# Palletizing robot arm with vacuum gripper

## Who needs it
A rental firm lends palletizing robots to packing plants for seasonal peaks. Each machine moves by fork lift several times a year and is run hard by people who don't own it.

## Load and work
- Four-axis arm: 250 kg at 3.15 m from the turning axis, gripper included. The firm also fits its own heavier tools.
- Supplied gripper: cartons up to 25 kg and 200 mm high, from 400 × 200 mm; also 200 × 200 mm cartons up to 12 kg.
- Carton heights vary by 10 mm. Press with no more than 250 N.
- Load pallets of 1,200 × 1,000 mm to 1.5 m above the floor. A carton must pass over the finished part of the top layer.
- Keep the load level within 0.5°.
- Full circle; 95°/s on the three main axes, 240°/s for turning the load.
- Eight cartons a minute, two shifts.

## Size and mass
- Complete machine under 2.2 t.
- Floor area within 1,400 × 1,100 mm.

## Must fit
- Tool face ISO 9409-1-160-6-M10.
- The firm's control cabinet: 3 × 400 V, three servo drives of 16 A (40 A peak), one of 7 A (21 A peak), 24 V, an RS-485 port for the axis positions.
- Air at 6 bar.

## Site and safety
- Dry, dusty halls.
- ISO 10218-1. The site can narrow the turning range mechanically, and the arm can be freed with its drives off.
- A carton stays held if the air fails.
- A motor can be changed on site without taking the arm apart.

## Volume, cost and maker
- 400 a year.
- Factory cost €30,000 without the cabinet.
- The maker is an iron foundry with a machine shop. No pattern or tool may cost over €15,000, and opposite bores are cut in separate clampings.

---

## What the brief asks of the joints

The payload is 2,450 N. At full reach it tilts the base with 2,450 × 3.15 = 7,700 N m; the arm's own iron roughly doubles that. The cabinet fixes the motors: 16 A buys about 30 N m lasting and 40 A about 75 N m at peak. Torque must therefore come from gearing and layout.

## Four drives and a level flange

| Choice | Taken | Rejected, and why |
|---|---|---|
| Level flange | two levelling rods and a triangular link | driven wrist tilt: needs a fifth servo drive |
| Upper arm drive | at the shoulder, through a 500 mm crank and parallel rod | at the elbow: 88 kg of motor and reducer add 88 × 9.81 × 1.28 = 1,100 N m to axis 2 |
| Load on the lower arm | spring balancer | more gearing: 8,600 / (30 × 0.85) = 337:1, only 59°/s at 3,300 rpm |
| Axis 1 stop | swinging lever | fixed stop: its width takes away part of the full circle |

The links are 1,280 and 1,350 mm long. With 160° between them they span 2,590 mm; the shoulder's 300 mm and the wrist's 260 mm make 3,150 mm.

## Stacking to 1.5 m

A 200 mm carton passing over a 1.5 m load needs the cup lips above 1.70 m. The upper arm rises at most 20°. With the pallet's centre 1.8 m out, the far corner is worst: the wrist stands 2,563 mm up, the flange 247 mm lower, and the lips another 616 mm lower, at 1.70 m. That leaves nothing.

An 80 mm air lift in the gripper raises the lips to 1.78 m. The 130 mm riser plate is already counted; without it they would reach 1.65 m and fail. The plate stays anchored while the robot comes off eight M24 bolts. Its anchors lie under the base, on a radius of 330 mm, which keeps the floor area small.

## Torque, axis by axis

Gear efficiency is taken as 0.85.

| Axis | Needs | Has |
|---|---|---|
| 1 | about 4,600 kg m² at full reach; 9,800 N m reaches 95°/s in 0.8 s | 3,900 N m rated (the reducer's limit), 9,800 peak |
| 2 | 8,600 N m, at most 4,700 after balancing (estimates) | 30 × 191.7 × 0.85 = 4,900; 12,000 peak |
| 3 | payload 2,450 × 1.35 = 3,300; with arm and wrist 4,600 (estimate) | 4,900; 12,000 peak |
| 4 | 250 kg load, 1.2 × 1.0 m, 51 kg m²: 1,070 N m to full speed in 0.2 s | 780 rated, 1,950 peak |

Axes 1 to 3 share one type of motor, apart from its end cover, and axes 2 and 3 one reducer, for the cost aim and for the firm's spares shelf.

The balancer runs from elbow to turret. Two packs of nested springs in series pull about 3 kN with the balancer at its shortest and 18 kN at full forward lean. There the pull acts 315 mm from the shoulder and gives about 5,700 N m. The wires see about 690 MPa (8FD/πd³), against 800 allowed at rest, so they are shot-peened and set; their fatigue life must still be worked out.

## Arms, rod and pivots

At peak torque the parallel rod carries 12,000 / (0.5 × sin 17°) = 82 kN. Its thinnest section buckles above 400 kN. Spherical roller bearings at its ends accept errors between castings.

The lower arm is a box about 247 × 222 mm at its foot, with 14 mm walls: 12,000 N m / 880 cm³ = 14 MPa, where notched ductile iron lasts at about 120. Stiffness and pouring set the walls, not strength. Nine M16 screws and three 16 mm spring pins join each arm reducer to its link.

Elbow, link and wrist turn on opposed taper roller bearings. Because opposite bores are cut in separate clampings, their position is held to 0.05 mm. A 26 mm rib on the triangular link braces its overhung front pin, whose bending would tilt the load.

## A gripper that gives

Eight 80 mm cups hold 8 × 165 = 1,320 N against 245 N for 25 kg. They form two zones of four, so a small carton uses one zone: 660 N against 118 N.

Swinging sets their size. At 95°/s and 2.3 m out, at the far corner, 25 kg pulls outward with 25 × 1.66² × 2.3 = 158 N; at a friction of 0.5, 50 mm cups with 528 N would resist only 0.5 × (528 − 245) = 142 N, and the carton would slip. Braking, which the controller spreads over 0.8 s, adds 25 × 1.66 / 0.8 × 2.3 = 119 N across, which makes 198 N together. Held twice over, that asks 2 × (245 + 198 / 0.5) = 1,280 N, and 615 N for 12 kg on one zone. The cups are low, 43 mm with their fittings, as taller ones would eat into the stacking clearance.

The cup plate floats 12 mm on four springs. At full float these press with 145 N and the hanging parts add about 60 N. Sensors report landing half way.

The lift pulls 0.6 × 1,056 mm² = 630 N against about 350 N. Four guide rods steady its long carrier plate, and their nuts end the downward stroke before the piston meets its cap.

Without air a raised lift would sink 80 mm, onto a hand or the stack. A lock in the cylinder's upper end therefore catches the piston and holds 800 N. A pilot-operated check valve would trap air that has to be bled for servicing; the lock has a release by hand. At rest the lift valve feeds the raising side, so lost power doesn't open the lock.

## Cables through the turning axis

Axis 1 has a hollow reducer with its motor offset to the rear. Power cables, signals and air rise through a tube of 80 mm bore. Over 1,300 mm of free length, 180° is 138° of twist a metre. The tool's cables run inside most of both arms; their loops at elbow, wrist and gripper are exposed to knocks, and need guards before release.

## Pieces and processes

At 400 a year, a €15,000 pattern kept three years adds about €12 a casting. That beats welding and straightening boxes of this size.

| Pieces | Material | Process and what it asks |
|---|---|---|
| Riser, base, stop ring, turret, gearbox covers, arms, crank, parallel rod, link, wrist | ductile iron | sand cast: draft, 3 mm on cut faces |
| Rod eyes | cast steel | sand cast, welded to tubes and balancer ends |
| Shafts and pins | 42CrMo4 | turned, seats ground |
| Pinions | 16MnCr5 | hobbed, case-hardened |
| Levelling tubes, barrel, drawbar | S355 | sawn tube |
| Balancer springs | spring steel | coiled, peened, set |
| Gripper plates and columns | aluminium 6061-T6 | bar milled or turned; carrier plate laser-cut |
| Lids and brackets | S235 | laser-cut, some bent |
| Bushes and guides | acetal | turned |

Motors, reducers, bearings, seals, buffers, valves, ejector, cups and lift cylinder are bought.

## Stops and hard use

If axis 1 runs away at 95°/s, the loaded arm brings ½ × 4,600 × 1.66² = 6.3 kJ. The stop lever's blade bends and is renewed. Polyurethane buffers guard axes 2 and 3. Whether lever and buffers halt a loaded axis while its motor still drives must be worked out, and they must grow if not. Lugs every 15° on the stop ring take blocks that narrow the range. Four recessed buttons release the brakes from the cabinet's 24 V.

## Building and servicing

1. Screw stop ring and axis 1 gearing under the turret, lower it on the base, and bolt both to the riser.
2. Lower arm and crank go between the cheeks; the reducers enter from outside, then covers and motors.
3. Hang the upper arm, then fit parallel rod, wrist, levelling linkage and balancer.
4. Fit the gripper's top plate with its units, draw in the harness, hang the carrier and cup plates, close the lids, fill the oil and calibrate on the zero holes.

Each motor comes off along its shaft with four screws, once the arm is propped, the motor's cables are disconnected and drawn out of their glands, and the oil is lowered where needed.

## Check against the brief

| Target | Verdict |
|---|---|
| 250 kg at 3.15 m | reach met; torque to be tested, axis 2 has only 4% in hand and axis 3 6%, on estimated masses: repeat the sums with the castings' own, and lighten the upper arm if they fall short |
| Cartons of 25 and 12 kg | static hold met, over five times the weight; full swing with braking not shown, as 1,320 N against 1,280 and 660 N against 615 hang on the assumed friction; to be tested on the firm's cartons, as leaky board weakens the vacuum, and cups with more grip fitted if they slip |
| 10 mm variation, 250 N | met if the arm stops within the float: 12 mm, about 205 N; the landing signal leaves 6 mm, from which the approach speed is to be set |
| 1.5 m stack, 200 mm cartons | met, 80 mm clear at the worst corner, 70 with a carton 10 mm taller |
| Level within 0.5° | to be tested; 0.3° estimated at worst |
| Full circle; 95 and 240°/s | full circle met: ±180°; speeds to be tested under load, the gearing allows 103 and 267°/s |
| Eight a minute, two shifts | to be tested; a 90° swing takes about 1.7 s; motor heat over a cycle, and the life of gears and bearings at 7,680 cartons a day, are to be calculated first |
| Moves by fork lift | open: the turret has four M24 threads for fork pockets, but these aren't in the model yet; design them and check the folded arm against tipping |
| Under 2.2 t | met by estimate, 1,790 kg; weigh the first, as castings may come out heavy |
| 1,400 × 1,100 mm | met at the foot: 1,188 × 916 mm; motors and arm overhang it |
| Tool face, cabinet, air | met: six M10 on 160 mm, motors for 16 and 7 A, 6 bar; the cabinet also needs inputs and outputs for the gripper |
| Dust | to be tested; pivots and gearing are sealed |
| ISO 10218-1, narrowed range, freeing the arm | narrowed range missed: lugs are there, the blocks are still to be designed and must withstand the blow that bends the stop lever; the rest to be tested, release buttons are there |
| Carton held without air | to be tested; check valves keep the vacuum, and the end lock keeps a raised lift up, with 800 N against about 350 N; a lift caught on its way can still sink, and needs a rod lock that grips at any height; if leaky board lets go too soon, add vacuum tanks |
| Motor change on site | to be tested |
| €30,000 | not costed; served by shared drives, balancer and sand castings; the €15,000 limit on each pattern also awaits quotes, the turret's first |

Other trade-offs remain. The motors of axes 1 to 3 hold rated torque only up to 55°/s. Axes 2 and 3 limit each other's range. The gripper lifts only a tenth of the flange's payload. Thick places in the upper arm and parallel rod may hide voids, so the first castings are X-rayed.

## No range blocks

The model that follows has no blocks to narrow the turning range. A lug stands only 12 mm proud and has one M12 thread, so it has to be worked out how the blow passes into the stop ring. This holds up the release, since a block that gives way can hurt someone.

design.py (build123d, millimetres) builds the pieces and their assembly, and ends with product, the parts list, where each made piece names the folder of its shop programs. Its other words: bodies: what moves as one, the first standing still; joins: how the copies of a body hold; joints: a tree, each at 0 in the pose drawn; stops: copies that meet at the end of a range; loops: pins that close a linkage; couples: gears, screws, belts and cables; followers: pushed along until they touch; springs: their two ends; order: each copy with the way it comes from, and how far; show: about six seconds of the product at work; stands: false if it is held, hung or bolted down; mounted: what a wall, door or bench holds; pushed: stays until it is moved on; yearly: how many are made in a year; spec: the ratings, loads, sizes and flows of such a product; drives: what moves each axis; tools: tool points with their payload; harnesses: wires and cables with their ends, holds and runs, cut to length; tolerances: datums, sizes and fits that matter, by piece. Part 1 of 5:

FILE: design.py
"""Four-axis palletizing robot, 250 kg at 3.15 m, on a riser plate, with a suction gripper."""

import functools
import math
from collections import defaultdict, namedtuple
from contextlib import contextmanager

from build123d import *


# ---- Axes and links
TURN, LEAN, DIP, SPIN = 45, 28.5, 52.5, -45
TURN_RANGE, LEAN_RANGE, DIP_RANGE, SPIN_RANGE = (-180, 180), (-42, 85), (-20, 120), (-300, 300)
ARM_ANGLE_RANGE = (20, 160)  # between the two arms; the controller keeps axes 2 and 3 within it, and a buffer stands behind each end
SHOULDER_X, SHOULDER_Z = 300, 815
LOWER_ARM, UPPER_ARM, CRANK_ARM = 1280, 1350, 500
CRANK_LAG = 3  # the crank and the upper arm's tail lie this far off the upper arm's line
FLANGE_X, FLANGE_Z = 260, -247  # from the wrist pivot
REAR_HORN = (-410, 170)  # lower levelling rod, from shoulder and elbow
FRONT_HORN = (330, 285)  # upper levelling rod, from elbow and wrist pivot
ANCHOR = (55, 310)  # balancer, from the shoulder
REAR_HORN_Y, FRONT_HORN_Y, ANCHOR_Y = -355, -152, 270  # faces that the eye pins stand on

# ---- Castings
STOCK, DRAFT, LEAD_IN = 3, 1.5, 1
RISER_H, RISER_R, RISER_PAD = 130, 455, 25
FOOT_R, FOOT_H = 400, 90
FOOT_ANGLES = [corner + half for corner in (45, 135, 225, 315) for half in (-7.5, 7.5)]
SKIRT_Z, PLATE_Z, NECK_Z, NECK_R = 15, 95, 217, 192
BASE_FLOOR_Z, CARRIER_Z = 172, 205
BOX_FRONT, BOX_REAR, BOX_HALF, BOX_Z, BOX_WALL, BOX_RIM = -365, -730, 370, 232, 12, 26
PANEL_X, SOCKET_Z, EARTH_AT = -450, 78, (-520, -318, 200)
OIL_FILL, OIL_DRAIN_ANGLE, OIL_DRAIN_Z, OIL_SUMP_R = (-150, -90), 120, 191, 60  # axis 1
RING_Z, RING_R, RING_LUG_R, RING_HOLE_Z = 287, 285, 297, 326
STOP_ANGLE, STOP_R, STOP_PAD_Z, STOP_PIVOT, STOP_SWING = -87.5, 313, 118, 42, 30
DECK_UNDER, DECK_Z, DECK_HALF = 387, 448, 320
TURN_MOTOR_ANGLE, TURN_MOTOR_Z = 130, 410
CHEEK_R, CHEEK_IN, CHEEK_FLOOR, CHEEK_OUT, COVER_Y = 252, 200, 262, 316, 320
OUTPUT_Y, HUB_R, PILOT_DEPTH = 180, 160, 5
COVER_BORE, COVER_BOLT_R, COVER_T, COVER_PAD = 382, 207, 16, 30
WINDOW = (292, 520)  # cable window in each cheek
POCKET, POCKET_SIZE, POCKET_FLOOR_Y = (125, 510), (150, 100), 214  # board pocket in the far cheek
BUFFER_SIZE, BUFFER_H, BUFFER_PLATE_T, BUFFER_GAP = (80, 56), 56, 6, 2
BUFFER_R, BUFFER_SEAT, BUFFER_Y, LUG_R = 203, 25, 166, 247
BACK_PADS = {"crank": (270, -72, 42), "tail": (950, 68, 63)}  # where the buffers between the arms land on the lower arm
ZERO_LEAN, ZERO_DIP = 45, 60  # with axes 1 and 4 at 0, a two-pin gauge enters the pair of zero holes of each axis
ARM_WALL, UPPER_WALL = 14, 11
ELBOW_HALF, EAR_IN, EAR_OUT, EAR_SEAT = 100, 105, 190, 125
FORK_IN, FORK_OUT, ROD_HALF = 38, 74, 32
TIP_HALF, WRIST_EAR_IN, WRIST_SEAT, WRIST_EAR_OUT = 80, 85, 97, 158
TIP_BORES, TIP_SEAT, TIP_RELIEF_D = (50, 52), 35, 58  # near and far seat of the wrist shaft
WRIST_CHEEK_IN, WRIST_CHEEK_OUT = 100, 134
DRUM_R, DRUM_UNDER, DRUM_ROOF, DRUM_TOP = 112, -207, -128, -104
LINK_IN, LINK_MID, LINK_OUT, LINK_SHOULDER, LINK_SEAT = 196, 308, 340, 205, 285

# Rows: place along the link, underside, top, half width
LOWER_ROWS = [(120, -208, 24, 110), (290, -220, 27, 111), (460, -215, 32, 111), (630, -200, 39, 109), (800, -179, 46, 106), (970, -152, 51, 102), (1140, -118, 55, 97), (1305, -80, 55, 91)]
UPPER_ROWS = [(-420, 12, 92, 66), (-270, 60, 200, 101), (-110, 102, 276, 127), (60, 104, 290, 134), (230, 93, 271, 124), (400, 79, 248, 109), (580, 61, 224, 97), (760, 40, 198, 89), (950, 15, 166, 83), (1140, -13, 126, 78), (1325, -44, 76, 74)]
YOKE_ROWS = [(-170, 100, 150, 116), (-85, 5, 150, 160), (0, -45, 150, 176), (90, -22, 148, 172), (190, 20, 144, 153), (300, 62, 144, 125), (420, 92, 146, 94)]
ROD_ROWS = [(30, -44, 44, 27), (200, -39, 39, 27), (420, -41, 41, 28), (640, -43, 43, 29), (860, -41, 41, 28), (1080, -39, 39, 27), (1250, -44, 44, 27)]

# ---- Bought drive units inside
Reducer = namedtuple("Reducer", "carrier length bore case case_from flange flange_from flange_to screw_r screws screw pins pin_r pin_d throw module sun planet gear_from gear_to seal bearing")
TURN_REDUCER = Reducer(350, 128, 138, 416, 19, 496, 92, 122, 232, 16, 12, 35, 192, 12, 2.5, 2, 84, 36, 131, 146, 15, 16)
ARM_REDUCER = Reducer(280, 112, 50, 330, 10, 380, 65, 95, 179, 16, 12, 52, 153, 8, 1.8, 2, 18, 66, 116, 136, 12, 20)
WRIST_REDUCER = Reducer(140, 70, 26, 168, 8, 202, 17, 32, 93, 12, 8, 40, 74, 5, 1, 1.5, 18, 42, 73, 85, 8, 11)
Motor = namedtuple("Motor", "square length flange spigot bolt_r screw nose shaft stator gap cover shank shank_length face module key seal")
MAIN_MOTOR = Motor(180, 290, 18, 130, 100, 12, 28, 40, 150, 96, 40, 24, 44, 28, 2, (8, 7, 28), (40, 62, 7))
WRIST_MOTOR = Motor(130, 180, 12, 95, 72.5, 8, 24, 30, 112, 72, 30, 16, 32, 18, 1.5, (5, 5, 20), (30, 47, 7))
MOTOR_LID_T, MOTOR_LID_BRIM = 14, 10  # axis 1
FAN_HOLES = [(x, z) for x in (-44, 44) for z in (72, 238)]  # in the main motors' side, for a fan or shield
SPIGOT_H, PINION_TEETH, CENTRE_TEETH, BACKLASH = 10, 18, 202, 0.12
CENTRE_GEAR_Z, CENTRE_GEAR_T, CENTRE_WEB, CENTRE_PILOT, CENTRE_BOLT_R = 356, 20, 12, 116, 69
TURN_MOTOR_R = MAIN_MOTOR.module * (PINION_TEETH + CENTRE_TEETH) / 2
CABLE_TUBE_D, CABLE_TUBE_BORE, CABLE_TUBE_TOP = 90, 80, 404

# ---- Bearings and seals: bore, outside, width
EYE_BEARING, ROD_BEARING, CRANK_BEARING = (35, 72, 23), (50, 90, 28), (70, 125, 38)
ELBOW_BEARING, LINK_BEARING, WRIST_BEARING = (60, 110, 23.75), (50, 90, 21.75), (40, 68, 19)
PIVOT_SEAL, EAR_SEAL, ELBOW_SEAL, LINK_SEAL, TUBE_SEAL = (45, 62, 8), (70, 90, 10), (55, 110, 10), (60, 90, 8), (90, 110, 12)
KM7, KM8, KM10, KM12 = (35, 52, 8, 1.5), (40, 58, 9, 1.5), (50, 70, 11, 1.5), (60, 80, 11, 2)  # thread, outside, width, pitch
PRESS, SLIP = 0.05, 0.04  # on the shaft's diameter
SEAT_GRIP, JOURNAL_GRIP, CONE_GRIP = 0.04, 0.02, 0.01  # pressed bearing rings: housings P7, crank k7, shafts k5
GROOVE_W, GROOVE_DEPTH, FACE_CORD = 5.4, 2.7, 3.5  # O-rings in faces are squeezed 23%
FACE_SEALS = {"Stop ring": 530, "Cover": 390, "Inner output": 190, "Outer output": 260}  # bores; the last two lie either side of a carrier's bolts
BOLT_SEAL, BOLT_SEAL_SEAT = (14, 2), (18.2, 1.5)  # bore and cord; diameter and depth

# ---- Rod eyes, rods and balancer
EYE_D, EYE_W, EYE_MID, EYE_NECK, EYE_SPIGOT, CAP_BOLT_R = 100, 50, 30, 75, (33, 20), 42
PIN_D, PIN_DEPTH, PIN_SCREW_Z = 40, 30, 39
TUBE_D, TUBE_WALL = 42, 4
FORK_PIN_D, FORK_BOLT_R = 60, 40
BARREL_D, BARREL_WALL, BARREL_FROM, BARREL_TO = 175, 5, 83, 778  # along the balancer from the elbow
HEAD_SPIGOT, FOOT_SPIGOT, FOOT_WALL = 26, 13, 12
DRAWBAR_D, DRAWBAR_WALL, BUSH_D, PLUG_RIM = 76, 6, 88, 10
PISTON_T, PISTON_STEP, GUIDE_T, BUSH_FLANGE = 18, (150, 6), 12, (100, 5)
OUTER_SPRING, INNER_SPRING = (161, 18, 5.25, 330), (121, 14, 7.75, 343)  # outside, wire, active coils, free length

# ---- Tool flange ISO 9409-1-160-6-M10
DISC_D, DISC_T, TOOL_BOLT_R, TOOL_PILOT, TOOL_PIN = 200, 35, 80, 100, 10

# ---- Gripper, from the flange's face
ADAPTER_D, ADAPTER_T, COLUMN_D, COLUMN_H, COLUMN_PITCH = 190, 16, 25, 136, 90
TOP_PLATE, TOP_PLATE_T, TOP_NOTCH = (-215, 150, 90), 20, (-146, 16)  # from x, to x, half width
LIFT_X, LIFT_BODY, LIFT_STROKE, LIFT_DROP, LIFT_ROD_PITCH = -45, (150, 64, 138), 80, 258, 110
LIFT_RESERVE = 5  # the stop nuts land while the piston is this far off its cap
CARRIER_PLATE, CARRIER_T, CARRIER_BAY = (-244, 252, 60), 10, (130, 24)  # the stand pipes pass through the bay in its front edge
STOP_ROD_D, STOP_ROD_H, STOP_ROD_THREAD, STOP_ROD_Y, STOP_ROD_REACH, NUT_H = 8, 186, 20, 50, (46, 82), 6.8
ROD_BRACKET_DROP, ROD_BRACKET_FOOT, ROD_BRACKET_HALF = 130, 114, 22
PLUNGER_X, PLUNGER_Y, PLUNGER_SHOULDER, STRIP_T = 150, 28, 42, 2
CUP_DROP, FLOAT_STROKE = 102, 12  # from the carrier plate to the cup plate's cover; how far the cups give
PLUNGER_SPRING = (20, 1.6, 7, 64)  # outside, wire, active coils, free length
CUP_PLATE, CUP_COVER_T = (380, 150, 20), 10
CUP_PITCH, CUP_D = 100, 80
G14, G18 = (13.16, 1.337), (9.73, 0.907)  # G1/4 and G1/8

# ---- Sheet, boards and cable clamps
LID_T, BRACKET_T, MAST_T = 3, 6, 10
GASKET_T, GASKET_GAP = 1, 0.8  # as cut, and as the screws squeeze it
Clamp = namedtuple("Clamp", "bore long wide high pitch screw")
CABLE_CLAMP, CONDUIT_CLAMP = Clamp(28, 59, 30, 42, 40, 50), Clamp(35, 71, 30, 58, 52, 65)  # DIN 3015-1, groups 4 and 5
BUNDLE_CLAMP = CONDUIT_CLAMP._replace(bore=32)
BOARD_T, STANDOFF_H, GROMMET_D, GUARD_T, BUTTON_PITCH = 1.6, 10, 44, 6, 18
MEASUREMENT_BOARD, BRAKE_BOARD = (98, 84, 21), (40, 84, -50)  # long, high, place along the lid


# ---- Helpers: points, outlines, bodies

def polar(r, angle, about=(0, 0)):
    return about[0] + r * math.cos(math.radians(angle)), about[1] + r * math.sin(math.radians(angle))


def circle_of(r, count, start=0, about=(0, 0)):
    return [polar(r, start + 360 * k / count, about) for k in range(count)]


def corners(long, wide, about=(0, 0)):
    return [(about[0] + i * long / 2, about[1] + j * wide / 2) for i in (-1, 1) for j in (-1, 1)]


def outline(circles):
    """The face that tangents wrap round circles (x, y, r), taken anticlockwise; a negative r is a hollow corner."""
    touch = []
    for (x0, y0, r0), (x1, y1, r1) in zip(circles, circles[1:] + circles[:1]):
        touch.append(math.degrees(math.atan2(y1 - y0, x1 - x0) - math.acos((r0 - r1) / math.hypot(x1 - x0, y1 - y0))))
    edges = []
    for k, (x, y, r) in enumerate(circles):
        sweep = (touch[k] - touch[k - 1]) % 360 - (360 if r < 0 else 0)
        after = circles[(k + 1) % len(circles)]
        edges.append(Edge.make_three_point_arc(*(polar(r, touch[k - 1] + sweep * f, (x, y)) for f in (0, 0.5, 1))))
        edges.append(Edge.make_line(polar(r, touch[k], (x, y)), polar(after[2], touch[k], after)))
    return Face(Wire(edges))


def oblong(x0, y0, x1, y1, r):
    return [(x0 + r, y0 + r, r), (x1 - r, y0 + r, r), (x1 - r, y1 - r, r), (x0 + r, y1 - r, r)]


def pad(circles, z0, z1, edge=0, draft=DRAFT):
    """An outline in x and y, drawn from z0 to z1 with draft, its far edge rounded."""
    with BuildPart() as body:
        if len(circles) == 1:
            (x, y, r), high = circles[0], abs(z1 - z0)
            with Locations((x, y, high / 2)):
                Cone(r, r - high * math.tan(math.radians(draft)), high) if draft else Cylinder(r, high)
        else:
            extrude(outline(circles), abs(z1 - z0), dir=(0, 0, 1), taper=draft)
        if edge:
            fillet(body.faces().sort_by(Axis.Z)[-1].edges(), edge)
    solid = body.part.solid()
    return Pos(0, 0, z0) * (solid if z1 > z0 else solid.mirror(Plane.XY))


def slab(circles, y0, y1, edge=0, draft=DRAFT):
    """The same for an outline in x and z, drawn along y."""
    return Rot(90, 0, 0) * pad(circles, -y0, -y1, edge, draft)


def beam(rows, corner, wall=0, crown=0.05):
    """A smooth body along x with flat sides; top and underside rise to the parting at y = 0."""
    sections = []
    for x, z0, z1, half in rows:
        z0, z1, half, r = z0 + wall, z1 - wall, half - wall, max(corner - wall, 8)
        rise = crown * (half - r)
        face = outline([(r - half, z0 + r, r), (0, z0 + r - rise, r), (half - r, z0 + r, r), (half - r, z1 - r, r), (0, z1 - r + rise, r), (r - half, z1 - r, r)])
        sections.append(Plane.YZ.offset(x) * face.outer_wire())
    return Solid.make_loft(sections)


def spun(points, radius=0):
    """A body turned about z from (r, z) points; radius rounds the corners off the axis."""
    with BuildPart() as body:
        with BuildSketch(Plane.XZ) as section:
            Polygon(*points, align=None)
            if radius:
                fillet([v for v in section.vertices() if v.X > 0], radius)
        revolve(axis=Axis.Z)
    return body.part


def stepped(start, steps, inside=False, edge=LEAD_IN):
    """(r, z) along steps (diameter, up to z), with a chamfer on each corner that stands out."""
    way, points, z0 = -1 if inside else 1, [], start
    for k, (d, z1) in enumerate(steps):
        for z, along, other in ((z0, 1, k - 1), (z1, -1, k + 1)):
            drop = way * (d - steps[other][0]) / 2 if 0 <= other < len(steps) else math.inf
            c = min(edge, drop) if d else 0
            points += [(d / 2 - way * c, z), (d / 2, z + along * c)][::along] if c > 0 else [(d / 2, z)]
        z0 = z1
    return [p for k, p in enumerate(points) if not k or math.dist(p, points[k - 1]) > 1e-6]


Turned = namedtuple("Turned", "start outside inside threads edge", defaults=((), (), LEAD_IN))  # threads: d, pitch, relief's side, free end
RELIEF = 5


def turned(shape):
    inside = shape.inside or [(0, shape.outside[-1][1])]
    with BuildPart() as body:
        add(spun(stepped(shape.start, shape.outside, edge=shape.edge) + stepped(shape.start, inside, True, shape.edge)[::-1]))
        for d, pitch, root, tip in shape.threads:
            back = root - math.copysign(RELIEF, tip - root)
            add(spun([(d / 2 - 0.8 * pitch, root), (d / 2, root), (d / 2, back), (d / 2 - 0.8 * pitch, back)]), mode=Mode.SUBTRACT)
    return body.part


def ring(bore, outside, z0, z1, edge=0.5):
    return turned(Turned(z0, [(outside, z1)], [(bore, z1)], edge=edge))


def gear_face(module, teeth, phase=0):
    """Involute teeth of 20 degrees; a tooth is centred phase pitches from x."""
    pitch_r, pressure = module * teeth / 2, math.radians(20)
    base, root, tip = pitch_r * math.cos(pressure), pitch_r - 1.25 * module, pitch_r + module
    involute = lambda a: math.tan(a) - a
    half = lambda r: math.degrees((math.pi * module / 2 - BACKLASH) / (2 * pitch_r) + involute(pressure) - involute(math.acos(min(base / r, 1))))
    radii = [max(base, root) + (tip - max(base, root)) * f for f in (0, 0.4, 1)]
    edges = []
    for k in range(teeth):
        mid, step = 360 * (k + phase) / teeth, 360 / teeth
        for way in (-1, 1):
            edges.append(Edge.make_three_point_arc(*(polar(r, mid + way * half(r)) for r in radii)))
            if base > root:
                edges.append(Edge.make_line(polar(root, mid + way * half(root)), polar(base, mid + way * half(root))))
        edges.append(Edge.make_line(polar(tip, mid - half(tip)), polar(tip, mid + half(tip))))
        edges.append(Edge.make_line(polar(root, mid + half(root)), polar(root, mid + step - half(root))))
    return Face(Wire(edges))


# ---- Helpers: machined features. at lies where the tool enters, along points into the metal

Drilling = namedtuple("Drilling", "at along d depth tap pitch thread ream sink", defaults=(0, 0, 0, 0, 0))
Seat = namedtuple("Seat", "at along d depth core boss fit", defaults=(0, 0, False))  # core: the opening there before; boss: what stays in the middle
Flat = namedtuple("Flat", "at along long wide r depth rim", defaults=(0,))  # long lies along x; rim: only so wide a frame has metal
COARSE = {3: 0.5, 4: 0.7, 5: 0.8, 6: 1, 8: 1.25, 10: 1.5, 12: 1.75, 16: 2, 20: 2.5, 24: 3}
CLEAR = {3: 3.4, 4: 4.5, 5: 5.5, 6: 6.6, 8: 9, 10: 11, 12: 13.5, 16: 17.5, 20: 22, 24: 25}
UP, DOWN = (0, 0, 1), (0, 0, -1)


def tapped(at, along, size, thread, pitch=0):
    pitch = pitch or COARSE[size]
    return Drilling(at, along, round(size - pitch - 0.01, 1), thread + math.ceil(2 * pitch), size, pitch, thread)


def reamed(at, along, d, depth):
    return Drilling(at, along, d - (0.2 if d <= 13 else 0.5), depth, ream=d)


def faced(at, along, d, core=0, boss=0, over=STOCK):
    """A round face at that point, with all that stands over it taken off."""
    return Seat(tuple(Vector(at) - Vector(along) * over), along, d, over, core, boss, bool(boss))


def groove(at, along, seal):
    """The groove of an O-ring in a face."""
    return Seat(at, along, FACE_SEALS[seal] + 2 * GROOVE_W, GROOVE_DEPTH, boss=FACE_SEALS[seal])


def band(d):
    """The seat of a pressed ring is drawn at the middle of its band, every other at its nominal size."""
    return "JS7" if d % 1 else "H7" if d <= 100 else "H8"


def room_of(f):
    if isinstance(f, Flat):
        return Plane(f.at, x_dir=(1, 0, 0), z_dir=f.along) * pad(oblong(-f.long / 2, -f.wide / 2, f.long / 2, f.wide / 2, f.r), 0, f.depth, draft=0)
    r = f.d / 2
    if isinstance(f, Drilling):
        mouth = (f.tap or f.ream or f.d) / 2
        points = [(0, -1), (f.sink / 2, -1), (f.sink / 2, 0), (mouth, f.sink / 2 - mouth)] if f.sink else [(0, -1), (mouth, -1)]
        points += [(mouth, f.thread), (r, f.thread)] if f.tap else [(mouth, f.depth - 0.5), (r, f.depth - 0.5)] if f.ream else []
        points += [(r, f.depth), (0, f.depth + 0.6 * r)]
    elif f.boss:
        points = [(f.boss / 2 - LEAD_IN, 0), (r, 0), (r, f.depth), (f.boss / 2, f.depth), (f.boss / 2, LEAD_IN)] if f.fit else [(f.boss / 2, 0), (r, 0), (r, f.depth), (f.boss / 2, f.depth)]
    else:
        points = [(0, 0), *([(r + LEAD_IN, 0), (r, LEAD_IN)] if f.fit else [(r, 0)]), (r, f.depth), (0, f.depth)]
    return Plane(f.at, z_dir=f.along) * spun(points)


def machine(features):
    """Takes seats, flats and holes out of the part that is being built."""
    add([room_of(feature) for feature in features], mode=Mode.SUBTRACT)


SIDES = (-1, 1)  # near (axis 3) and far (axis 2)
AXIS_2 = (SHOULDER_X, SHOULDER_Z)
HORN = (SHOULDER_X + REAR_HORN[0], SHOULDER_Z + REAR_HORN[1])
LUG = (SHOULDER_X + ANCHOR[0], SHOULDER_Z + ANCHOR[1])
TAIL = polar(CRANK_ARM, 180 + CRANK_LAG)
TURN_MOTOR_AT = polar(TURN_MOTOR_R, TURN_MOTOR_ANGLE)
RING_BOLT_START = TURN_MOTOR_ANGLE + 180 / TURN_REDUCER.screws
RING_BOLTS = circle_of(TURN_REDUCER.screw_r, TURN_REDUCER.screws, RING_BOLT_START)
RING_SHORT_BOLTS = [RING_BOLTS.pop(0), RING_BOLTS.pop()]  # these two lie under the motor and end in the ring
RING_DOWELS = circle_of(240, 2, TURN_MOTOR_ANGLE + 90)
TURN_OUTPUT_BOLTS = circle_of(150, 12, 15)
ARM_OUTPUT_BOLTS = [polar(115, post + step) for post in (60, 180, 300) for step in (-14, 0, 14)]
ARM_OUTPUT_PINS, OUTPUT_PIN = circle_of(115, 3), (16, 40)  # in shear they bear 29 kN m, without the bolts' friction
DISC_BOLTS, DISC_PIN_AT = circle_of(61, 8, 22.5), polar(61, 180)
TOOL_BOLTS, TOOL_PIN_AT = circle_of(TOOL_BOLT_R, 6), polar(TOOL_BOLT_R, 90)
COVER_BOLTS = circle_of(COVER_BOLT_R, 15, -90)
COVER_PLUGS = [polar(160, angle) for angle in (85, 148, -87)]
CAP_BOLTS = circle_of(CAP_BOLT_R, 3, 0)
FORK_BOLTS = circle_of(FORK_BOLT_R, 2)
CLAMP_BOLTS = circle_of(CABLE_CLAMP.pitch / 2, 2)
BOX_BOLT_Y = BOX_HALF - BOX_RIM / 2
LID_BOLTS = [(x, s * BOX_BOLT_Y) for x in (-480, -690) for s in SIDES] + [(BOX_REAR + BOX_RIM / 2 + 3, s * 130) for s in SIDES]
PANEL_BOLTS = [(-415, s * BOX_BOLT_Y) for s in SIDES] + [(BOX_FRONT - BOX_RIM / 2, s * 130) for s in SIDES]
POCKET_BOLTS = corners(POCKET_SIZE[0] + 14, POCKET_SIZE[1] + 14)
POCKET_OUTLET = (POCKET[0] + 42, POCKET[1])
STOP_BOLTS = corners(120, 47)
STOP_PLACE, STOP_PAD_T = Rot(0, 0, STOP_ANGLE + 90) * Pos(0, STOP_R, STOP_PAD_Z), 36
BRACKET_AT, BRACKET_BOLTS = (200, CABLE_CLAMP.high / 2, DECK_Z), [(-70, 40), (70, 40)]
MAST_BOLTS, MAST_Y = [(225, -118), (285, -122)], WRIST_CHEEK_OUT + 2
CRANK_BUFFERS, ARM_BUFFERS = ((-48, -1), (68, 1)), ((0, -1), (0, 1))  # angle of the lug, side of the buffer
TURN_ZERO, SPIN_ZERO = STOP_ANGLE + 225, 45  # where the zero holes of axes 1 and 4 lie

# Seats of the cable clamps: z points away from the casting, the cable runs along y
BASE_CLAMP = Plane((-270, 0, SOCKET_Z + BUNDLE_CLAMP.high / 2), x_dir=(0, 1, 0), z_dir=DOWN)
LOWER_INNER_CLAMP = Plane((560, 80, -85), x_dir=UP, z_dir=(0, -1, 0))  # behind the arm's lower window
LOWER_REAR_CLAMP = Plane((1040, -45, 60), x_dir=(0, 1, 0), z_dir=UP)
UPPER_PADS = [(360, 172, 118), (1136, 56, 83)]  # x, z, face
INNER_PAD_T = 36
UPPER_CLAMPS = [Plane((x, INNER_PAD_T - y, z), x_dir=UP, z_dir=(0, 1, 0)) for x, z, y in UPPER_PADS]
WRIST_CLAMP = Plane((172, -122, -160), x_dir=(*polar(1, 62), 0), z_dir=DOWN)


def on_plane(plane, points):
    return [(tuple(plane.from_local_coords(p)), tuple(-plane.z_dir)) for p in points]


def motor_bolts(motor, about=(0, 0)):
    return circle_of(motor.bolt_r, 4, 45, about)


def buffer_seat(angle, way, side):
    return Plane(Rot(0, -angle, 0) * Plane((BUFFER_R, side * BUFFER_Y, way * BUFFER_SEAT), x_dir=(1, 0, 0), z_dir=(0, 0, way)).location)


def facing_seat(back_pad, pivot_x, angle):
    """The seat, on a link that stands at this angle to the lower arm, of a buffer that is about to land on the arm's back."""
    x, y, z = BACK_PADS[back_pad]
    return Plane(Rot(0, angle, 0) * Plane((x - pivot_x, y, z + BUFFER_H), x_dir=(1, 0, 0), z_dir=DOWN).location)  # the pad's draft leaves the gap


BUFFER_BOLTS = circle_of(22, 2)
LOWER_BUFFER_SEATS = [buffer_seat(*buffer, 1) for buffer in ARM_BUFFERS]
CRANK_BUFFER_SEATS = [*[buffer_seat(*buffer, -1) for buffer in CRANK_BUFFERS], facing_seat("crank", 0, ARM_ANGLE_RANGE[0] + CRANK_LAG)]
TAIL_BUFFER_SEAT = facing_seat("tail", LOWER_ARM, ARM_ANGLE_RANGE[1] - 180)


def buffer_holes(*seats):
    return [tapped(*hole, 8, 14) for seat in seats for hole in on_plane(seat, BUFFER_BOLTS)]


def pedestal(seat, high):
    long, wide = BUFFER_SIZE
    return seat * pad(oblong(-long / 2 - 2, -wide / 2 - 1, long / 2 + 2, wide / 2 + 1, 6), 0, -high, 5, 0)


def stop_boss(link_angle, angle, way, side):
    """The turret's boss that a buffer meets flat, just past the end of travel."""
    face = BUFFER_SEAT + BUFFER_H + BUFFER_GAP
    circles = [(u, way * (face + v), 5) for u, v in ((152, 5), (229, 5), (196, 62), (118, 48))][::way]
    return Pos(SHOULDER_X, 0, SHOULDER_Z) * Rot(0, -link_angle - angle, 0) * slab(circles, side * (CHEEK_FLOOR + 5), side * (BUFFER_Y - BUFFER_SIZE[1] / 2 + 1), 3, 0)


def radial(r, angle, z, about=(0, 0)):
    """Mouth and direction of a hole toward an upright axis."""
    return (*polar(r, angle, about), z), (*polar(-1, angle), 0)


def in_rim(r, angle, y, about=(0, 0)):
    """The same toward an axis along y."""
    (x, z), (u, v) = polar(r, angle, about), polar(-1, angle)
    return (x, y, z), (u, 0, v)


def zero_hole(at, along):
    return reamed(at, along, 8, 11)


def pin_seat(x, y, z, side, boss):
    """The face, bore and thread for an eye pin that points toward side."""
    inward, floor = (0, -side, 0), PIN_DEPTH + 2
    return [faced((x, y, z), inward, boss + 6), Seat((x, y, z), inward, PIN_D, floor, fit=True), tapped((x, y - side * floor, z), inward, 12, 24)._replace(depth=40)]


def fork_seats(x, z):
    return [*[faced((x, s * FORK_OUT, z), (0, -s, 0), 122) for s in SIDES],
            *[Seat((x, s * FORK_OUT, z), (0, -s, 0), FORK_PIN_D, FORK_OUT - FORK_IN + 2, fit=True) for s in SIDES],
            *[tapped((x + u, -FORK_OUT, z + v), (0, 1, 0), 8, 16) for u, v in FORK_BOLTS]]


def output_seat(side):
    """The pilot, seal grooves, blind threads and pin holes that take an arm reducer's carrier."""
    rim, inward = (0, side * (OUTPUT_Y + PILOT_DEPTH), 0), (0, -side, 0)
    return [faced(rim, inward, 2 * HUB_R + 4, 160), Seat(rim, inward, ARM_REDUCER.carrier, PILOT_DEPTH, 160, fit=True),
            *[groove((0, side * OUTPUT_Y, 0), inward, seal) for seal in ("Inner output", "Outer output")],
            *[tapped((-side * u, side * OUTPUT_Y, v), inward, 16, 32) for u, v in ARM_OUTPUT_BOLTS],
            *[Drilling((-side * u, side * OUTPUT_Y, v), inward, OUTPUT_PIN[0], OUTPUT_PIN[1] / 2 + 1, sink=18) for u, v in ARM_OUTPUT_PINS]]


# ---- Riser plate

FOOT_PAD = [(FOOT_R - 8, -72, 42), (FOOT_R - 8, 72, 42)]
ANCHORS, ANCHOR_BOSS_R = circle_of(330, 8, 22.5), 28
FIXTURE_R, FIXTURE_D = 255, 24  # it is held through these cast holes while its underside is faced
RISER_CUTS = [*[faced((*polar(FOOT_R - 8, a), 0), DOWN, 250) for a in (45, 135, 225, 315)],
              faced((0, 0, -RISER_H), UP, 2 * RISER_R + 20, 2 * RISER_R - 50),
              *[faced((*p, -RISER_H), UP, 2 * ANCHOR_BOSS_R) for p in ANCHORS],
              *[tapped((*polar(FOOT_R, a), 0), DOWN, 24, 54) for a in FOOT_ANGLES],
              *[Drilling((*p, -RISER_PAD), DOWN, 25, RISER_H - RISER_PAD + 1) for p in ANCHORS]]


def riser_room():
    return spun([(0, -RISER_H - 40), (RISER_R - 16, -RISER_H - 40), (RISER_R - 22, -RISER_PAD - 22), (0, -RISER_PAD - 22)], 12)


def riser_casting():
    with BuildPart() as riser:
        add(pad([(0, 0, RISER_R + 3)], -RISER_H - STOCK, -RISER_PAD - 14, 8))
        add(pad([(0, 0, RISER_R - 10)], -RISER_PAD - 16, -RISER_PAD, 8, 5))
        with PolarLocations(0, 4, 45):
            add(pad([(x, y, r + 2) for x, y, r in FOOT_PAD], -RISER_PAD - 4, STOCK, draft=5))
        add(riser_room(), mode=Mode.SUBTRACT)
        with Locations(ANCHORS):  # each anchor clamps through solid iron
            add(pad([(0, 0, ANCHOR_BOSS_R)], -RISER_PAD - 20, -RISER_H - STOCK))
        with PolarLocations(FIXTURE_R, 8):
            add(pad([(0, 0, FIXTURE_D / 2)], -RISER_PAD - 22, -RISER_PAD, draft=-3), mode=Mode.SUBTRACT)
    return riser.part


def make_riser_plate():
    with BuildPart() as riser:
        add(riser_casting())
        machine(RISER_CUTS)
    return riser.part


# ---- Base

BASE_PLAN = [(*polar(r, quarter + a), corner) for quarter in (0, 90, 180, 270) for r, a, corner in ((125, 0, 300), (372, 33, 80), (372, 57, 80))]
BOX_PLAN = oblong(BOX_REAR, -BOX_HALF, BOX_FRONT, BOX_HALF, 22)
OIL_SUMP = Drilling((*polar(OIL_SUMP_R, OIL_DRAIN_ANGLE), CARRIER_Z), DOWN, 10, CARRIER_Z - OIL_DRAIN_Z)
OIL_DRAIN = tapped((*polar(NECK_R + 1.2, OIL_DRAIN_ANGLE), OIL_DRAIN_Z), (*polar(-1, OIL_DRAIN_ANGLE), 0), 16, 16, 1.5)._replace(depth=NECK_R - OIL_SUMP_R + 2)
BASE_CUTS = [faced((0, 0, NECK_Z), DOWN, 2 * NECK_R + 6, 330),
             Seat((0, 0, NECK_Z), DOWN, TURN_REDUCER.carrier, NECK_Z - CARRIER_Z, 80, fit=True),
             Seat((0, 0, CARRIER_Z), DOWN, CABLE_TUBE_D, CARRIER_Z - BASE_FLOOR_Z + 4, 80, fit=True),
             faced(EARTH_AT, DOWN, 36),
             Flat(((BOX_FRONT + BOX_REAR) / 2, 0, BOX_Z + STOCK), DOWN, BOX_FRONT - BOX_REAR + 8, 2 * BOX_HALF + 8, 12, STOCK, BOX_RIM + 14),
             *[faced((*polar(FOOT_R, a), FOOT_H), DOWN, 56, over=14) for a in FOOT_ANGLES],
             *[Drilling((*polar(FOOT_R, a), FOOT_H), DOWN, 25, FOOT_H + 1) for a in FOOT_ANGLES],
             Flat(tuple(STOP_PLACE.position + Vector(0, 0, 20)), DOWN, 172, 90, 12, 20),
             *[faced((*polar(FOOT_R - 8, a), 0), UP, 250) for a in (45, 135, 225, 315)],
             faced((0, 0, BASE_FLOOR_Z), UP, 332, 264),
             groove((0, 0, CARRIER_Z), DOWN, "Inner output"),
             OIL_SUMP, OIL_DRAIN, tapped(EARTH_AT, DOWN, 8, 18),
             *[Drilling((*p, CARRIER_Z), DOWN, CLEAR[16], 36) for p in TURN_OUTPUT_BOLTS],
             *[tapped((*p, BOX_Z), DOWN, 6, 15) for p in LID_BOLTS + PANEL_BOLTS],
             *[tapped(*hole, 12, 24) for hole in on_plane(Plane(STOP_PLACE), STOP_BOLTS)], zero_hole(*radial(NECK_R + 1, TURN_ZERO, 195)),
             *[tapped(*hole, 6, 15) for hole in on_plane(BASE_CLAMP, circle_of(BUNDLE_CLAMP.pitch / 2, 2))],
             *[tapped((x, s * y, z), (0, -s, 0), size, 26) for s in SIDES for x, y, z, size in ((-10, 423, 72, 12), (5, 425, 34, 8), (-530, 369, 160, 8), (-620, 367, 90, 8))]]  # accessory threads


def base_skin():
    with BuildPart() as base:
        add(pad(BOX_PLAN, BOX_Z + STOCK, SKIRT_Z))
        with BuildSketch(Plane.XZ):  # the box's rear leans out over the floor cables
            Polygon((BOX_REAR, BOX_Z - 20), (BOX_REAR + 55, SKIRT_Z), (BOX_REAR, SKIRT_Z), align=None)
        extrude(amount=BOX_HALF, both=True, mode=Mode.SUBTRACT)
        add(pad(BASE_PLAN, SKIRT_Z, PLATE_Z, 8, 2))
        add(pad(oblong(BOX_FRONT - 30, 8 - BOX_HALF, -200, BOX_HALF - 8, 20), SKIRT_Z, PLATE_Z - 3, 8))
        with BuildSketch(Plane.XZ) as cone:
            Polygon((0, 60), (400, 60), (400, PLATE_Z - 2), (228, 146), (222, 160), (NECK_R + 2, 170), (NECK_R, NECK_Z + STOCK), (0, NECK_Z + STOCK), align=None)
            fillet([v for v in cone.vertices() if 140 < v.Y < 165], 10)
            fillet([v for v in cone.vertices() if abs(v.Y - 170) < 0.1], 24)
        revolve(axis=Axis.Z)
        add(pad([(BOX_FRONT + 5, -135, 25), (-190, -60, 25), (-190, 60, 25), (BOX_FRONT + 5, 135, 25)], 60, NECK_Z - 5, 14, 3))  # cable tunnel
        with PolarLocations(0, 4, 45):
            add(pad(FOOT_PAD, SKIRT_Z + 2, -STOCK, draft=3))
        add(STOP_PLACE * pad(oblong(-81, -40, 81, 40, 8), -30, STOCK, draft=3))
        add(slab([(215, 120, 30), (390, 92, 8), (215, 150, 12)], -7, 7, draft=0))  # calibration rib
    return base.part


def base_room():
    """The hollow under the base and in its box."""
    with BuildPart() as room:
        with BuildSketch(Plane.XZ) as side:
            Polygon((BOX_FRONT - BOX_WALL, -40), (BOX_FRONT - BOX_WALL, BOX_Z - 24), (BOX_REAR + BOX_WALL + 2, BOX_Z - 24), (BOX_REAR + BOX_WALL + 71, -40), align=None)
            fillet(side.vertices(), 8)
        extrude(amount=BOX_HALF - BOX_WALL - 6, both=True)
        add(pad(oblong(BOX_REAR + BOX_RIM + 3, BOX_RIM - BOX_HALF, BOX_FRONT - BOX_RIM, BOX_HALF - BOX_RIM, 12), BOX_Z - 30, BOX_Z + 40, draft=0))
        add(spun([(0, -40), (406, -40), (404, 76), (215, 133), (176, 150), (174, BASE_FLOOR_Z + 6), (0, BASE_FLOOR_Z + 6)], 5))
        add(pad(oblong(BOX_FRONT - 28, 24 - BOX_HALF, -215, BOX_HALF - 24, 14), -40, 74, 6, 0))
        add(pad([(BOX_FRONT - 30, -118, 22), (-180, -45, 22), (-180, 45, 22), (BOX_FRONT - 30, 118, 22)], -40, 145, 10, 0))
        add(pad([(BOX_FRONT - 30, -112, 20), (-235, -52, 20), (-235, 52, 20), (BOX_FRONT - 30, 112, 20)], 100, NECK_Z - 20, 10, 0))
        for s in SIDES:  # lifting eyes
            add(slab([(BOX_FRONT - 38, 168, 15), (BOX_FRONT - 38, 180, 15)], s * (BOX_HALF - 30), s * (BOX_HALF + 10), draft=0))
        add(pad([(0, 0, 42)], 100, NECK_Z + 40, draft=0))
        add(spun([(134, BASE_FLOOR_Z - STOCK), (164, BASE_FLOOR_Z - STOCK), (167, BASE_FLOOR_Z + 8), (131, BASE_FLOOR_Z + 8)]), mode=Mode.SUBTRACT)
        with PolarLocations(0, 4, 45):
            add(pad([(x, y, r + 1) for x, y, r in FOOT_PAD], -STOCK, 28, draft=0), mode=Mode.SUBTRACT)
        with Locations([polar(FOOT_R, a) for a in FOOT_ANGLES]):
            add(pad([(0, 0, 30)], 20, 140, draft=0), mode=Mode.SUBTRACT)
        add(pad(oblong(-20, -40, 20, 40, 10), NECK_Z, BASE_CLAMP.origin.Z).moved(Pos(BASE_CLAMP.origin.X, 0)), mode=Mode.SUBTRACT)
        add(STOP_PLACE * pad(oblong(-100, -62, 100, 44, 16), 20, -STOP_PAD_T), mode=Mode.SUBTRACT)
        add(Pos(EARTH_AT) * pad([(0, 0, 14), (0, -40, 14)], STOCK, -24), mode=Mode.SUBTRACT)
    return room.part


def base_casting():
    with BuildPart() as base:
        add(base_skin())
        add(base_room(), mode=Mode.SUBTRACT)
        add(pad([(0, 0, TURN_REDUCER.carrier / 2 - STOCK)], NECK_Z + STOCK, CARRIER_Z + STOCK, draft=5), mode=Mode.SUBTRACT)
    return base.part


def make_base():
    with BuildPart() as base:
        add(base_casting())
        machine(BASE_CUTS)
    return base.part


# ---- Stop ring: houses the centre gear; its lugs, every 15 degrees, take the blocks with which a user may narrow the range

RING_SEAT_Z = CARRIER_Z + TURN_REDUCER.flange_to
RING_LUGS = [STOP_ANGLE + 15 * k for k in range(1, 24)]
STOP_RING_CUTS = [faced((0, 0, DECK_UNDER), DOWN, 670, 400),
                  groove((0, 0, DECK_UNDER), DOWN, "Stop ring"),
                  *[Seat((*p, DECK_UNDER), DOWN, *BOLT_SEAL_SEAT) for p in RING_BOLTS],  # each through hole inside that groove has a ring of its own
                  Seat((*TURN_MOTOR_AT, DECK_UNDER), DOWN, 50, 44),
                  Seat((0, 0, RING_Z), UP, TURN_REDUCER.flange + 4, RING_SEAT_Z - RING_Z - STOCK, 480),
                  faced((0, 0, RING_SEAT_Z), UP, TURN_REDUCER.flange + 4, 400),
                  Seat((0, 0, RING_SEAT_Z), UP, TURN_REDUCER.case, DECK_UNDER - RING_SEAT_Z + 0.5, 400, fit=True),
                  *[Drilling((*p, DECK_UNDER), DOWN, CLEAR[12], 62) for p in RING_BOLTS],
                  *[tapped((*p, RING_SEAT_Z), UP, 12, 29) for p in RING_SHORT_BOLTS],
                  *[reamed((*p, DECK_UNDER), DOWN, 10, 13) for p in RING_DOWELS],
                  *[tapped(*radial(RING_LUG_R - 1, a, RING_HOLE_Z), 12, 22) for a in RING_LUGS], zero_hole(*radial(RING_LUG_R - 2, TURN_ZERO, 304))]


def stop_ring_casting():
    top = DECK_UNDER + STOCK
    with BuildPart() as body:
        add(pad([(0, 0, RING_R)], top, RING_Z, 3))
        with Locations([Rot(0, 0, a) for a in RING_LUGS]):
            add(pad(oblong(RING_R - 20, -19, RING_LUG_R, 19, 6), top, RING_Z + 4))
        add(Rot(0, 0, STOP_ANGLE) * pad(oblong(RING_R - 20, -42, STOP_R + 14, 42, 8), top, RING_Z + 1))
        add(pad([(0, 0, TURN_REDUCER.flange / 2 - 1)], RING_Z, RING_SEAT_Z - STOCK, draft=2), mode=Mode.SUBTRACT)
        add(pad([(0, 0, TURN_REDUCER.case / 2 - STOCK)], RING_SEAT_Z - STOCK, top, draft=2), mode=Mode.SUBTRACT)
    return body.part


def make_stop_ring():
    with BuildPart() as body:
        add(stop_ring_casting())
        machine(STOP_RING_CUTS)
    return body.part


# ---- Turret

CHEEK_FRONT = [(-70, 420, 27), (405, 429, 36), (*AXIS_2, CHEEK_R)]
NEAR_CHEEK = [*CHEEK_FRONT, (HORN[0] - 5, HORN[1] - 3, 76), (-190, 640, -200), (-34, 498, -48)]
FAR_CHEEK = [*CHEEK_FRONT, (60, 720, 50), (-34, 498, -48)]
HOLLOW_FRONT = [(410, 471, 20), (462, 632, 14), (*AXIS_2, -208)]
CHEEK_HOLLOWS = [(-1, [(56, 471, 20), *HOLLOW_FRONT, (200, 1032, 12), (-105, 980, 46), (-190, 640, -224)]), (1, [(250, 471, 20), *HOLLOW_FRONT, (246, 585, 16)]), (1, [(52, 606, 16), (168, 604, 14), (*AXIS_2, -214), (62, 790, 12)])]
DECK_PLAN = [(-140, 30 - DECK_HALF, 30), (200, 20 - DECK_HALF, 20), (400, -255, 25), (400, 255, 25), (200, DECK_HALF - 20, 20), (-215, DECK_HALF - 50, 50), (-268, 70, 50), (-268, -70, 50), (-225, -190, 50)]
CASE_SEAT_Y = OUTPUT_Y + ARM_REDUCER.flange_from
CHEEK_SCREW = (188, -220, 1066)  # it keeps a thread for calibration tools clean, as do those in the lower arm and the tool flange
TURRET_CUTS = [faced((0, 0, DECK_UNDER), UP, 2 * RING_R + 6, TURN_REDUCER.case),
               Seat((0, 0, DECK_UNDER), UP, TUBE_SEAL[1], TUBE_SEAL[2] + 1, 90, fit=True),
               Flat((*TURN_MOTOR_AT, TURN_MOTOR_Z + STOCK), DOWN, MAIN_MOTOR.square + 6, MAIN_MOTOR.square + 6, 14, STOCK),
               Seat((*TURN_MOTOR_AT, TURN_MOTOR_Z), DOWN, MAIN_MOTOR.spigot, SPIGOT_H + 1, 56, fit=True),
               *[cut for s in SIDES for cut in (
                   faced((SHOULDER_X, s * COVER_Y, SHOULDER_Z), (0, -s, 0), 452, 370),
                   Seat((SHOULDER_X, s * COVER_Y, SHOULDER_Z), (0, -s, 0), COVER_BORE, COVER_Y - CASE_SEAT_Y - STOCK, 370, fit=True),
                   faced((SHOULDER_X, s * CASE_SEAT_Y, SHOULDER_Z), (0, -s, 0), COVER_BORE, 320),
                   Seat((SHOULDER_X, s * CASE_SEAT_Y, SHOULDER_Z), (0, -s, 0), ARM_REDUCER.case, CASE_SEAT_Y - CHEEK_IN + 1, 320, fit=True))],
               *pin_seat(HORN[0], REAR_HORN_Y, HORN[1], -1, 92), *pin_seat(LUG[0], ANCHOR_Y, LUG[1], 1, 70),
               Flat((POCKET[0], COVER_Y + 2 + STOCK, POCKET[1]), (0, -1, 0), POCKET_SIZE[0] + 40, POCKET_SIZE[1] + 40, 12, STOCK, 34),
               Seat((POCKET_OUTLET[0], POCKET_FLOOR_Y, POCKET_OUTLET[1]), (0, -1, 0), GROMMET_D, POCKET_FLOOR_Y - CHEEK_IN + 1),
               *[tapped((*p, DECK_UNDER), UP, 12, 24) for p in RING_BOLTS],
               *[reamed((*p, DECK_UNDER), UP, 10, 15) for p in RING_DOWELS],
               *[tapped((*p, TURN_MOTOR_Z), DOWN, 12, 15)._replace(depth=17) for p in motor_bolts(MAIN_MOTOR, TURN_MOTOR_AT)],  # blind, over the oil room
               tapped((*OIL_FILL, DECK_Z), DOWN, 16, 16, 1.5)._replace(depth=DECK_Z - DECK_UNDER + 1),
               *[tapped((x, s * CASE_SEAT_Y, z), (0, -s, 0), 12, 29) for s in SIDES for x, z in circle_of(ARM_REDUCER.screw_r, ARM_REDUCER.screws, 0, AXIS_2)],
               *[tapped((SHOULDER_X + u, s * COVER_Y, SHOULDER_Z + v), (0, -s, 0), 8, 17) for s in SIDES for u, v in COVER_BOLTS],
               *[tapped((POCKET[0] + u, COVER_Y + 2, POCKET[1] + v), (0, -1, 0), 6, 14) for u, v in POCKET_BOLTS],
               *[tapped((BRACKET_AT[0] + u, BRACKET_AT[1] + v, DECK_Z), DOWN, 8, 17) for u, v in BRACKET_BOLTS],
               *[tapped((x, s * DECK_HALF, 414), (0, -s, 0), 24, 36) for s in SIDES for x in (-77, 120)],  # fork lift pockets bolt on here
               tapped((44, -COVER_Y, 615), (0, 1, 0), 16, 28), tapped(CHEEK_SCREW, DOWN, 12, 28),
               *[zero_hole(*in_rim(CHEEK_R - 0.5, angle, s * (CHEEK_IN + 20), AXIS_2)) for s, angle in zip(SIDES, (180 + CRANK_LAG - ZERO_DIP + CRANK_BUFFERS[0][0], 90 - ZERO_LEAN))]]

def turret_casting():
    with BuildPart() as turret:
        add(pad(DECK_PLAN, DECK_UNDER + 3, DECK_Z, 10, 0))
        add(pad([(0, 0, RING_R)], DECK_UNDER + 5, DECK_UNDER - STOCK))
        add(pad([(0, 0, TURN_REDUCER.case / 2 + 2)], DECK_UNDER - STOCK, DECK_UNDER, draft=0), mode=Mode.SUBTRACT)
        for s, cheek in zip(SIDES, (NEAR_CHEEK, FAR_CHEEK)):
            add(slab(cheek, s * CHEEK_IN, s * CHEEK_OUT, 22))
            add(slab([(*AXIS_2, 223)], s * (CHEEK_OUT - 4), s * (COVER_Y + STOCK)))
        for s, hollow in CHEEK_HOLLOWS:
            add(slab(hollow, s * CHEEK_IN, s * CHEEK_FLOOR, 8), mode=Mode.SUBTRACT)
        add(slab([(-300, 800, 90), (-115, 880, 90), (-45, 1130, 90), (-300, 1130, 90)], -CHEEK_OUT - 1, 30 - CHEEK_OUT, draft=58), mode=Mode.SUBTRACT)  # the horn is set back
        add(slab([(*HORN, 47)], 45 - CHEEK_OUT, REAR_HORN_Y - STOCK))
        add(slab(oblong(16, 587, 72, 643, 8), 30 - CHEEK_OUT, -COVER_Y, 2))
        add(slab([(LUG[0] - 85, 1025, 20), (LUG[0] + 55, 1005, 20), (*LUG, 46)], CHEEK_IN, ANCHOR_Y - 4, 8))
        add(slab([(*LUG, 35)], ANCHOR_Y - 8, ANCHOR_Y + STOCK))
        add(slab(oblong(POCKET[0] - 92, POCKET[1] - 67, POCKET[0] + 92, POCKET[1] + 67, 12), CHEEK_OUT - 12, COVER_Y + 2 + STOCK))
        for s, ends, buffers in ((-1, [180 + CRANK_LAG - dip for dip in DIP_RANGE[::-1]], CRANK_BUFFERS), (1, [90 - lean for lean in LEAN_RANGE[::-1]], ARM_BUFFERS)):
            for end, buffer in zip(ends, buffers):
                add(stop_boss(end, *buffer, s))
        add(Pos(CHEEK_SCREW) * pad([(0, 0, 15)], -12, 0, 2, 0))
        for s in SIDES:
            add(slab([(*AXIS_2, ARM_REDUCER.case / 2 - STOCK)], s * (CHEEK_IN - 1), s * COVER_Y, draft=0), mode=Mode.SUBTRACT)
            add(slab([(*AXIS_2, COVER_BORE / 2 - STOCK)], s * (CASE_SEAT_Y + STOCK), s * (COVER_Y + 10), draft=0), mode=Mode.SUBTRACT)
            add(slab(cable_window(), s * (CHEEK_IN - 20), s * (COVER_Y + 10), draft=0), mode=Mode.SUBTRACT)
            add(slab([(26, DECK_Z - 2, 12)], s * (CHEEK_IN - 10), s * (CHEEK_OUT - 22), 4), mode=Mode.SUBTRACT)
        add(slab([(*HORN, 30)], 5 - CHEEK_FLOOR, -CHEEK_FLOOR - 42, 8), mode=Mode.SUBTRACT)
        add(slab(board_pocket(), COVER_Y + 10, POCKET_FLOOR_Y, 6, 0), mode=Mode.SUBTRACT)
        add(Pos(SHOULDER_X + CHEEK_R + 5, -255, SHOULDER_Z + 50) * Rot(0, -90, 0) * pad(oblong(-36, -32, 36, 32, 16), 0, 26, 5, 8), mode=Mode.SUBTRACT)  # calibration recess
        add(pad([(0, 0, CABLE_TUBE_D / 2 + 3)], DECK_UNDER - 10, DECK_Z, draft=0), mode=Mode.SUBTRACT)
        add(pad([(0, 0, 78)], DECK_Z + 1, CABLE_TUBE_TOP + 4, draft=38), mode=Mode.SUBTRACT)  # flared for the cables
        with Locations(TURN_MOTOR_AT):
            add(pad(oblong(-95, -95, 95, 95, 16), TURN_MOTOR_Z + STOCK, DECK_Z + 20, draft=0), mode=Mode.SUBTRACT)
            add(pad([(0, 0, 30)], DECK_UNDER - 10, DECK_Z, draft=0), mode=Mode.SUBTRACT)
    return turret.part


def cable_window():
    return [(WINDOW[0] - 34, WINDOW[1] + 6, 24), (WINDOW[0] + 24, WINDOW[1] - 2, 33)]


def board_pocket():
    return oblong(POCKET[0] - POCKET_SIZE[0] / 2, POCKET[1] - POCKET_SIZE[1] / 2, POCKET[0] + POCKET_SIZE[0] / 2, POCKET[1] + POCKET_SIZE[1] / 2, 14)


def make_turret():
    with BuildPart() as turret:
        add(turret_casting())
        machine(TURRET_CUTS)
    return turret.part


# ---- Gearbox cover: closes the oil room of axis 2 or 3 and carries the motor

COVER_SPIGOT = 8
COVER_CUTS = [faced((0, 0, -COVER_SPIGOT), UP, COVER_BORE + 12, 340),
              faced((0, 0, 0), UP, 452, boss=COVER_BORE - 0.05, over=COVER_SPIGOT),
              groove((0, 0, 0), UP, "Cover"),
              faced((0, 0, COVER_PAD), DOWN, 256, 120),
              Seat((0, 0, COVER_PAD), DOWN, MAIN_MOTOR.spigot, COVER_PAD + 1, 120, fit=True),
              *[faced((*p, COVER_T - 2), DOWN, 18, over=5) for p in COVER_BOLTS],
              *[faced((*p, COVER_T + 2), DOWN, 40) for p in COVER_PLUGS],
              *[Drilling((*p, COVER_T - 2), DOWN, CLEAR[8], COVER_T) for p in COVER_BOLTS],
              *[tapped((*p, COVER_T + 2), DOWN, 16, 22, 1.5) for p in COVER_PLUGS],
              *[tapped((*p, COVER_PAD), DOWN, 12, 20) for p in motor_bolts(MAIN_MOTOR)]]


def cover_room():
    return spun([(0, -40), (174, -40), (176, -STOCK), (174, 0), (62, 0), (62, COVER_PAD + STOCK), (60, COVER_PAD + 30), (0, COVER_PAD + 30)])


def cover_casting():
    with BuildPart() as cover:
        add(pad([(0, 0, COVER_BOLT_R + 5)], -STOCK, COVER_T - 7, 4, 3))
        add(pad([(0, 0, COVER_BOLT_R - 8)], 0, COVER_T - 1, 5, 3))
        add(pad([(0, 0, 127)], 0, COVER_PAD + STOCK, draft=3))
        add(pad([(0, 0, COVER_BORE / 2 + STOCK)], -STOCK, -COVER_SPIGOT - STOCK, draft=3))
        with Locations(COVER_BOLTS):
            add(pad([(0, 0, 15)], -STOCK, COVER_T + 1, 2, 3))
        with Locations(COVER_PLUGS):
            add(pad([(0, 0, 19)], 0, COVER_T + 2 + STOCK, draft=3))
        add(cover_room(), mode=Mode.SUBTRACT)
    return cover.part


def make_gearbox_cover():
    with BuildPart() as cover:
        add(cover_casting())
        machine(COVER_CUTS)
    return cover.part


# ---- Lower arm: x runs from the shoulder to the elbow, z to the rear

FOOT_FACE_Y = -116
FOOT_CHEEK_IN, FOOT_CHEEK_OUT, FOOT_BOSS_R = -72, -114, 86
FOOT_LIP_Y = FOOT_CHEEK_IN + 6  # the lip behind the crank bearing keeps it on its journal
STUB_D, STUB_FROM, COLLAR_D, COLLAR_Y = 65, 26, 88, 90
ARM_SCREW, BACK_SCREWS = (280, -130, -120), [(x, -88, 58) for x in (880, 912)]
LOWER_WINDOWS = [[(540, -45, 26), (660, -45, 26)], [(770, -45, 28), (900, -45, 28)]]
LOWER_ARM_CUTS = [*output_seat(1),
                  faced((0, FOOT_FACE_Y, 0), (0, 1, 0), 160, 104),
                  Seat((0, FOOT_FACE_Y, 0), (0, 1, 0), CRANK_BEARING[1], CRANK_BEARING[2] + 3, 104, fit=True),  # the outer ring floats
                  *[cut for s in SIDES for cut in (
                      faced((LOWER_ARM, s * ELBOW_HALF, 0), (0, -s, 0), 160, 50),
                      Seat((LOWER_ARM, s * ELBOW_HALF, 0), (0, -s, 0), COLLAR_D + 2, ELBOW_HALF - COLLAR_Y, 50),
                      Seat((LOWER_ARM, s * COLLAR_Y, 0), (0, -s, 0), STUB_D, COLLAR_Y - STUB_FROM + 2, 50, fit=True))],
                  *buffer_holes(*LOWER_BUFFER_SEATS), zero_hole(*in_rim(LUG_R, 0, BUFFER_Y)),
                  tapped(ARM_SCREW, (0, 1, 0), 12, 20), *[tapped(p, DOWN, 8, 19) for p in BACK_SCREWS],
                  *[tapped(*hole, 6, 15) for hole in on_plane(LOWER_REAR_CLAMP, CLAMP_BOLTS)],
                  *[Drilling(at, (0, -1, 0), CLEAR[6], INNER_PAD_T + 1) for at, _ in on_plane(LOWER_INNER_CLAMP.offset(-INNER_PAD_T), CLAMP_BOLTS)]]


def buffer_lug(angle, side, root_y, way=0):
    """It has a seat on both sides, or on that side only and a gusset behind."""
    circles = [(x, way * z, 4) for x, z in ((110, -95), (LUG_R - 4, -14), (LUG_R - 4, BUFFER_SEAT - 4), (124, BUFFER_SEAT - 4))][::way] if way else oblong(120, -BUFFER_SEAT, LUG_R, BUFFER_SEAT, 4)
    lug = slab(circles, root_y, side * (BUFFER_Y + BUFFER_SIZE[1] / 2), 2, 0) - slab([(0, 0, HUB_R + 8)], side * (OUTPUT_Y + PILOT_DEPTH - 1), side * CHEEK_IN, draft=0)
    return Rot(0, -angle, 0) * lug


def clamp_pad(seat, high):
    return seat * pad([(x, y, 19) for x, y in CLAMP_BOLTS], -high, 0, 2, 3)


@functools.cache
def lower_arm_room():
    rows = [(60, *LOWER_ROWS[0][1:]), *LOWER_ROWS[1:-1], (1200, -104, 55, 95)]
    with BuildPart() as room:
        add(beam(rows, 26, ARM_WALL, 0.1))
        for window in LOWER_WINDOWS:
            add(pad(window, -10, 75, draft=0))
        add(clamp_pad(LOWER_INNER_CLAMP, 30), mode=Mode.SUBTRACT)
        add(slab([(0, 0, FOOT_BOSS_R)], 0, FOOT_FACE_Y, draft=0), mode=Mode.SUBTRACT)  # the crank bearing's boss is a closed ring
    return room.part


@functools.cache
def lower_arm_skin():
    with BuildPart() as arm:
        add(beam(LOWER_ROWS, 26, crown=0.1))
        for s in SIDES:
            add(slab([(LOWER_ARM, 0, 79)], 0, s * (ELBOW_HALF + STOCK)))
        add(slab([(0, 0, FOOT_BOSS_R), (150, -165, 36), (265, -165, 30), (265, -28, 30)], FOOT_CHEEK_IN, FOOT_CHEEK_OUT, 8))
        add(slab([(0, 0, FOOT_BOSS_R - 6)], FOOT_CHEEK_IN - 4, FOOT_LIP_Y, 3))
        add(slab([(0, 0, 76)], -108, FOOT_FACE_Y - STOCK))
        add(slab([(0, 0, HUB_R + 4), (150, -165, 38), (330, -140, 40), (330, -50, 40)], 82, 136, 18))
        add(slab([(0, 0, HUB_R)], 112, OUTPUT_Y + PILOT_DEPTH + STOCK))
        add(buffer_lug(0, 1, 100))
        for x, y, z in BACK_PADS.values():
            add(slab(oblong(x - 46, z - 45, x + 46, z, 6), 0, y + math.copysign(BUFFER_SIZE[1] / 2 + 4, y), 3))
        add(slab([(ARM_SCREW[0], ARM_SCREW[2], 19)], -100, ARM_SCREW[1], 3, 5))
        with Locations(BACK_SCREWS):
            add(pad([(0, 0, 11)], -32, 0, 2, 0))
        add(clamp_pad(LOWER_REAR_CLAMP, 16))
        add(clamp_pad(Plane(LOWER_INNER_CLAMP.offset(-INNER_PAD_T).origin, x_dir=UP, z_dir=(0, 1, 0)), 12))
    return arm.part
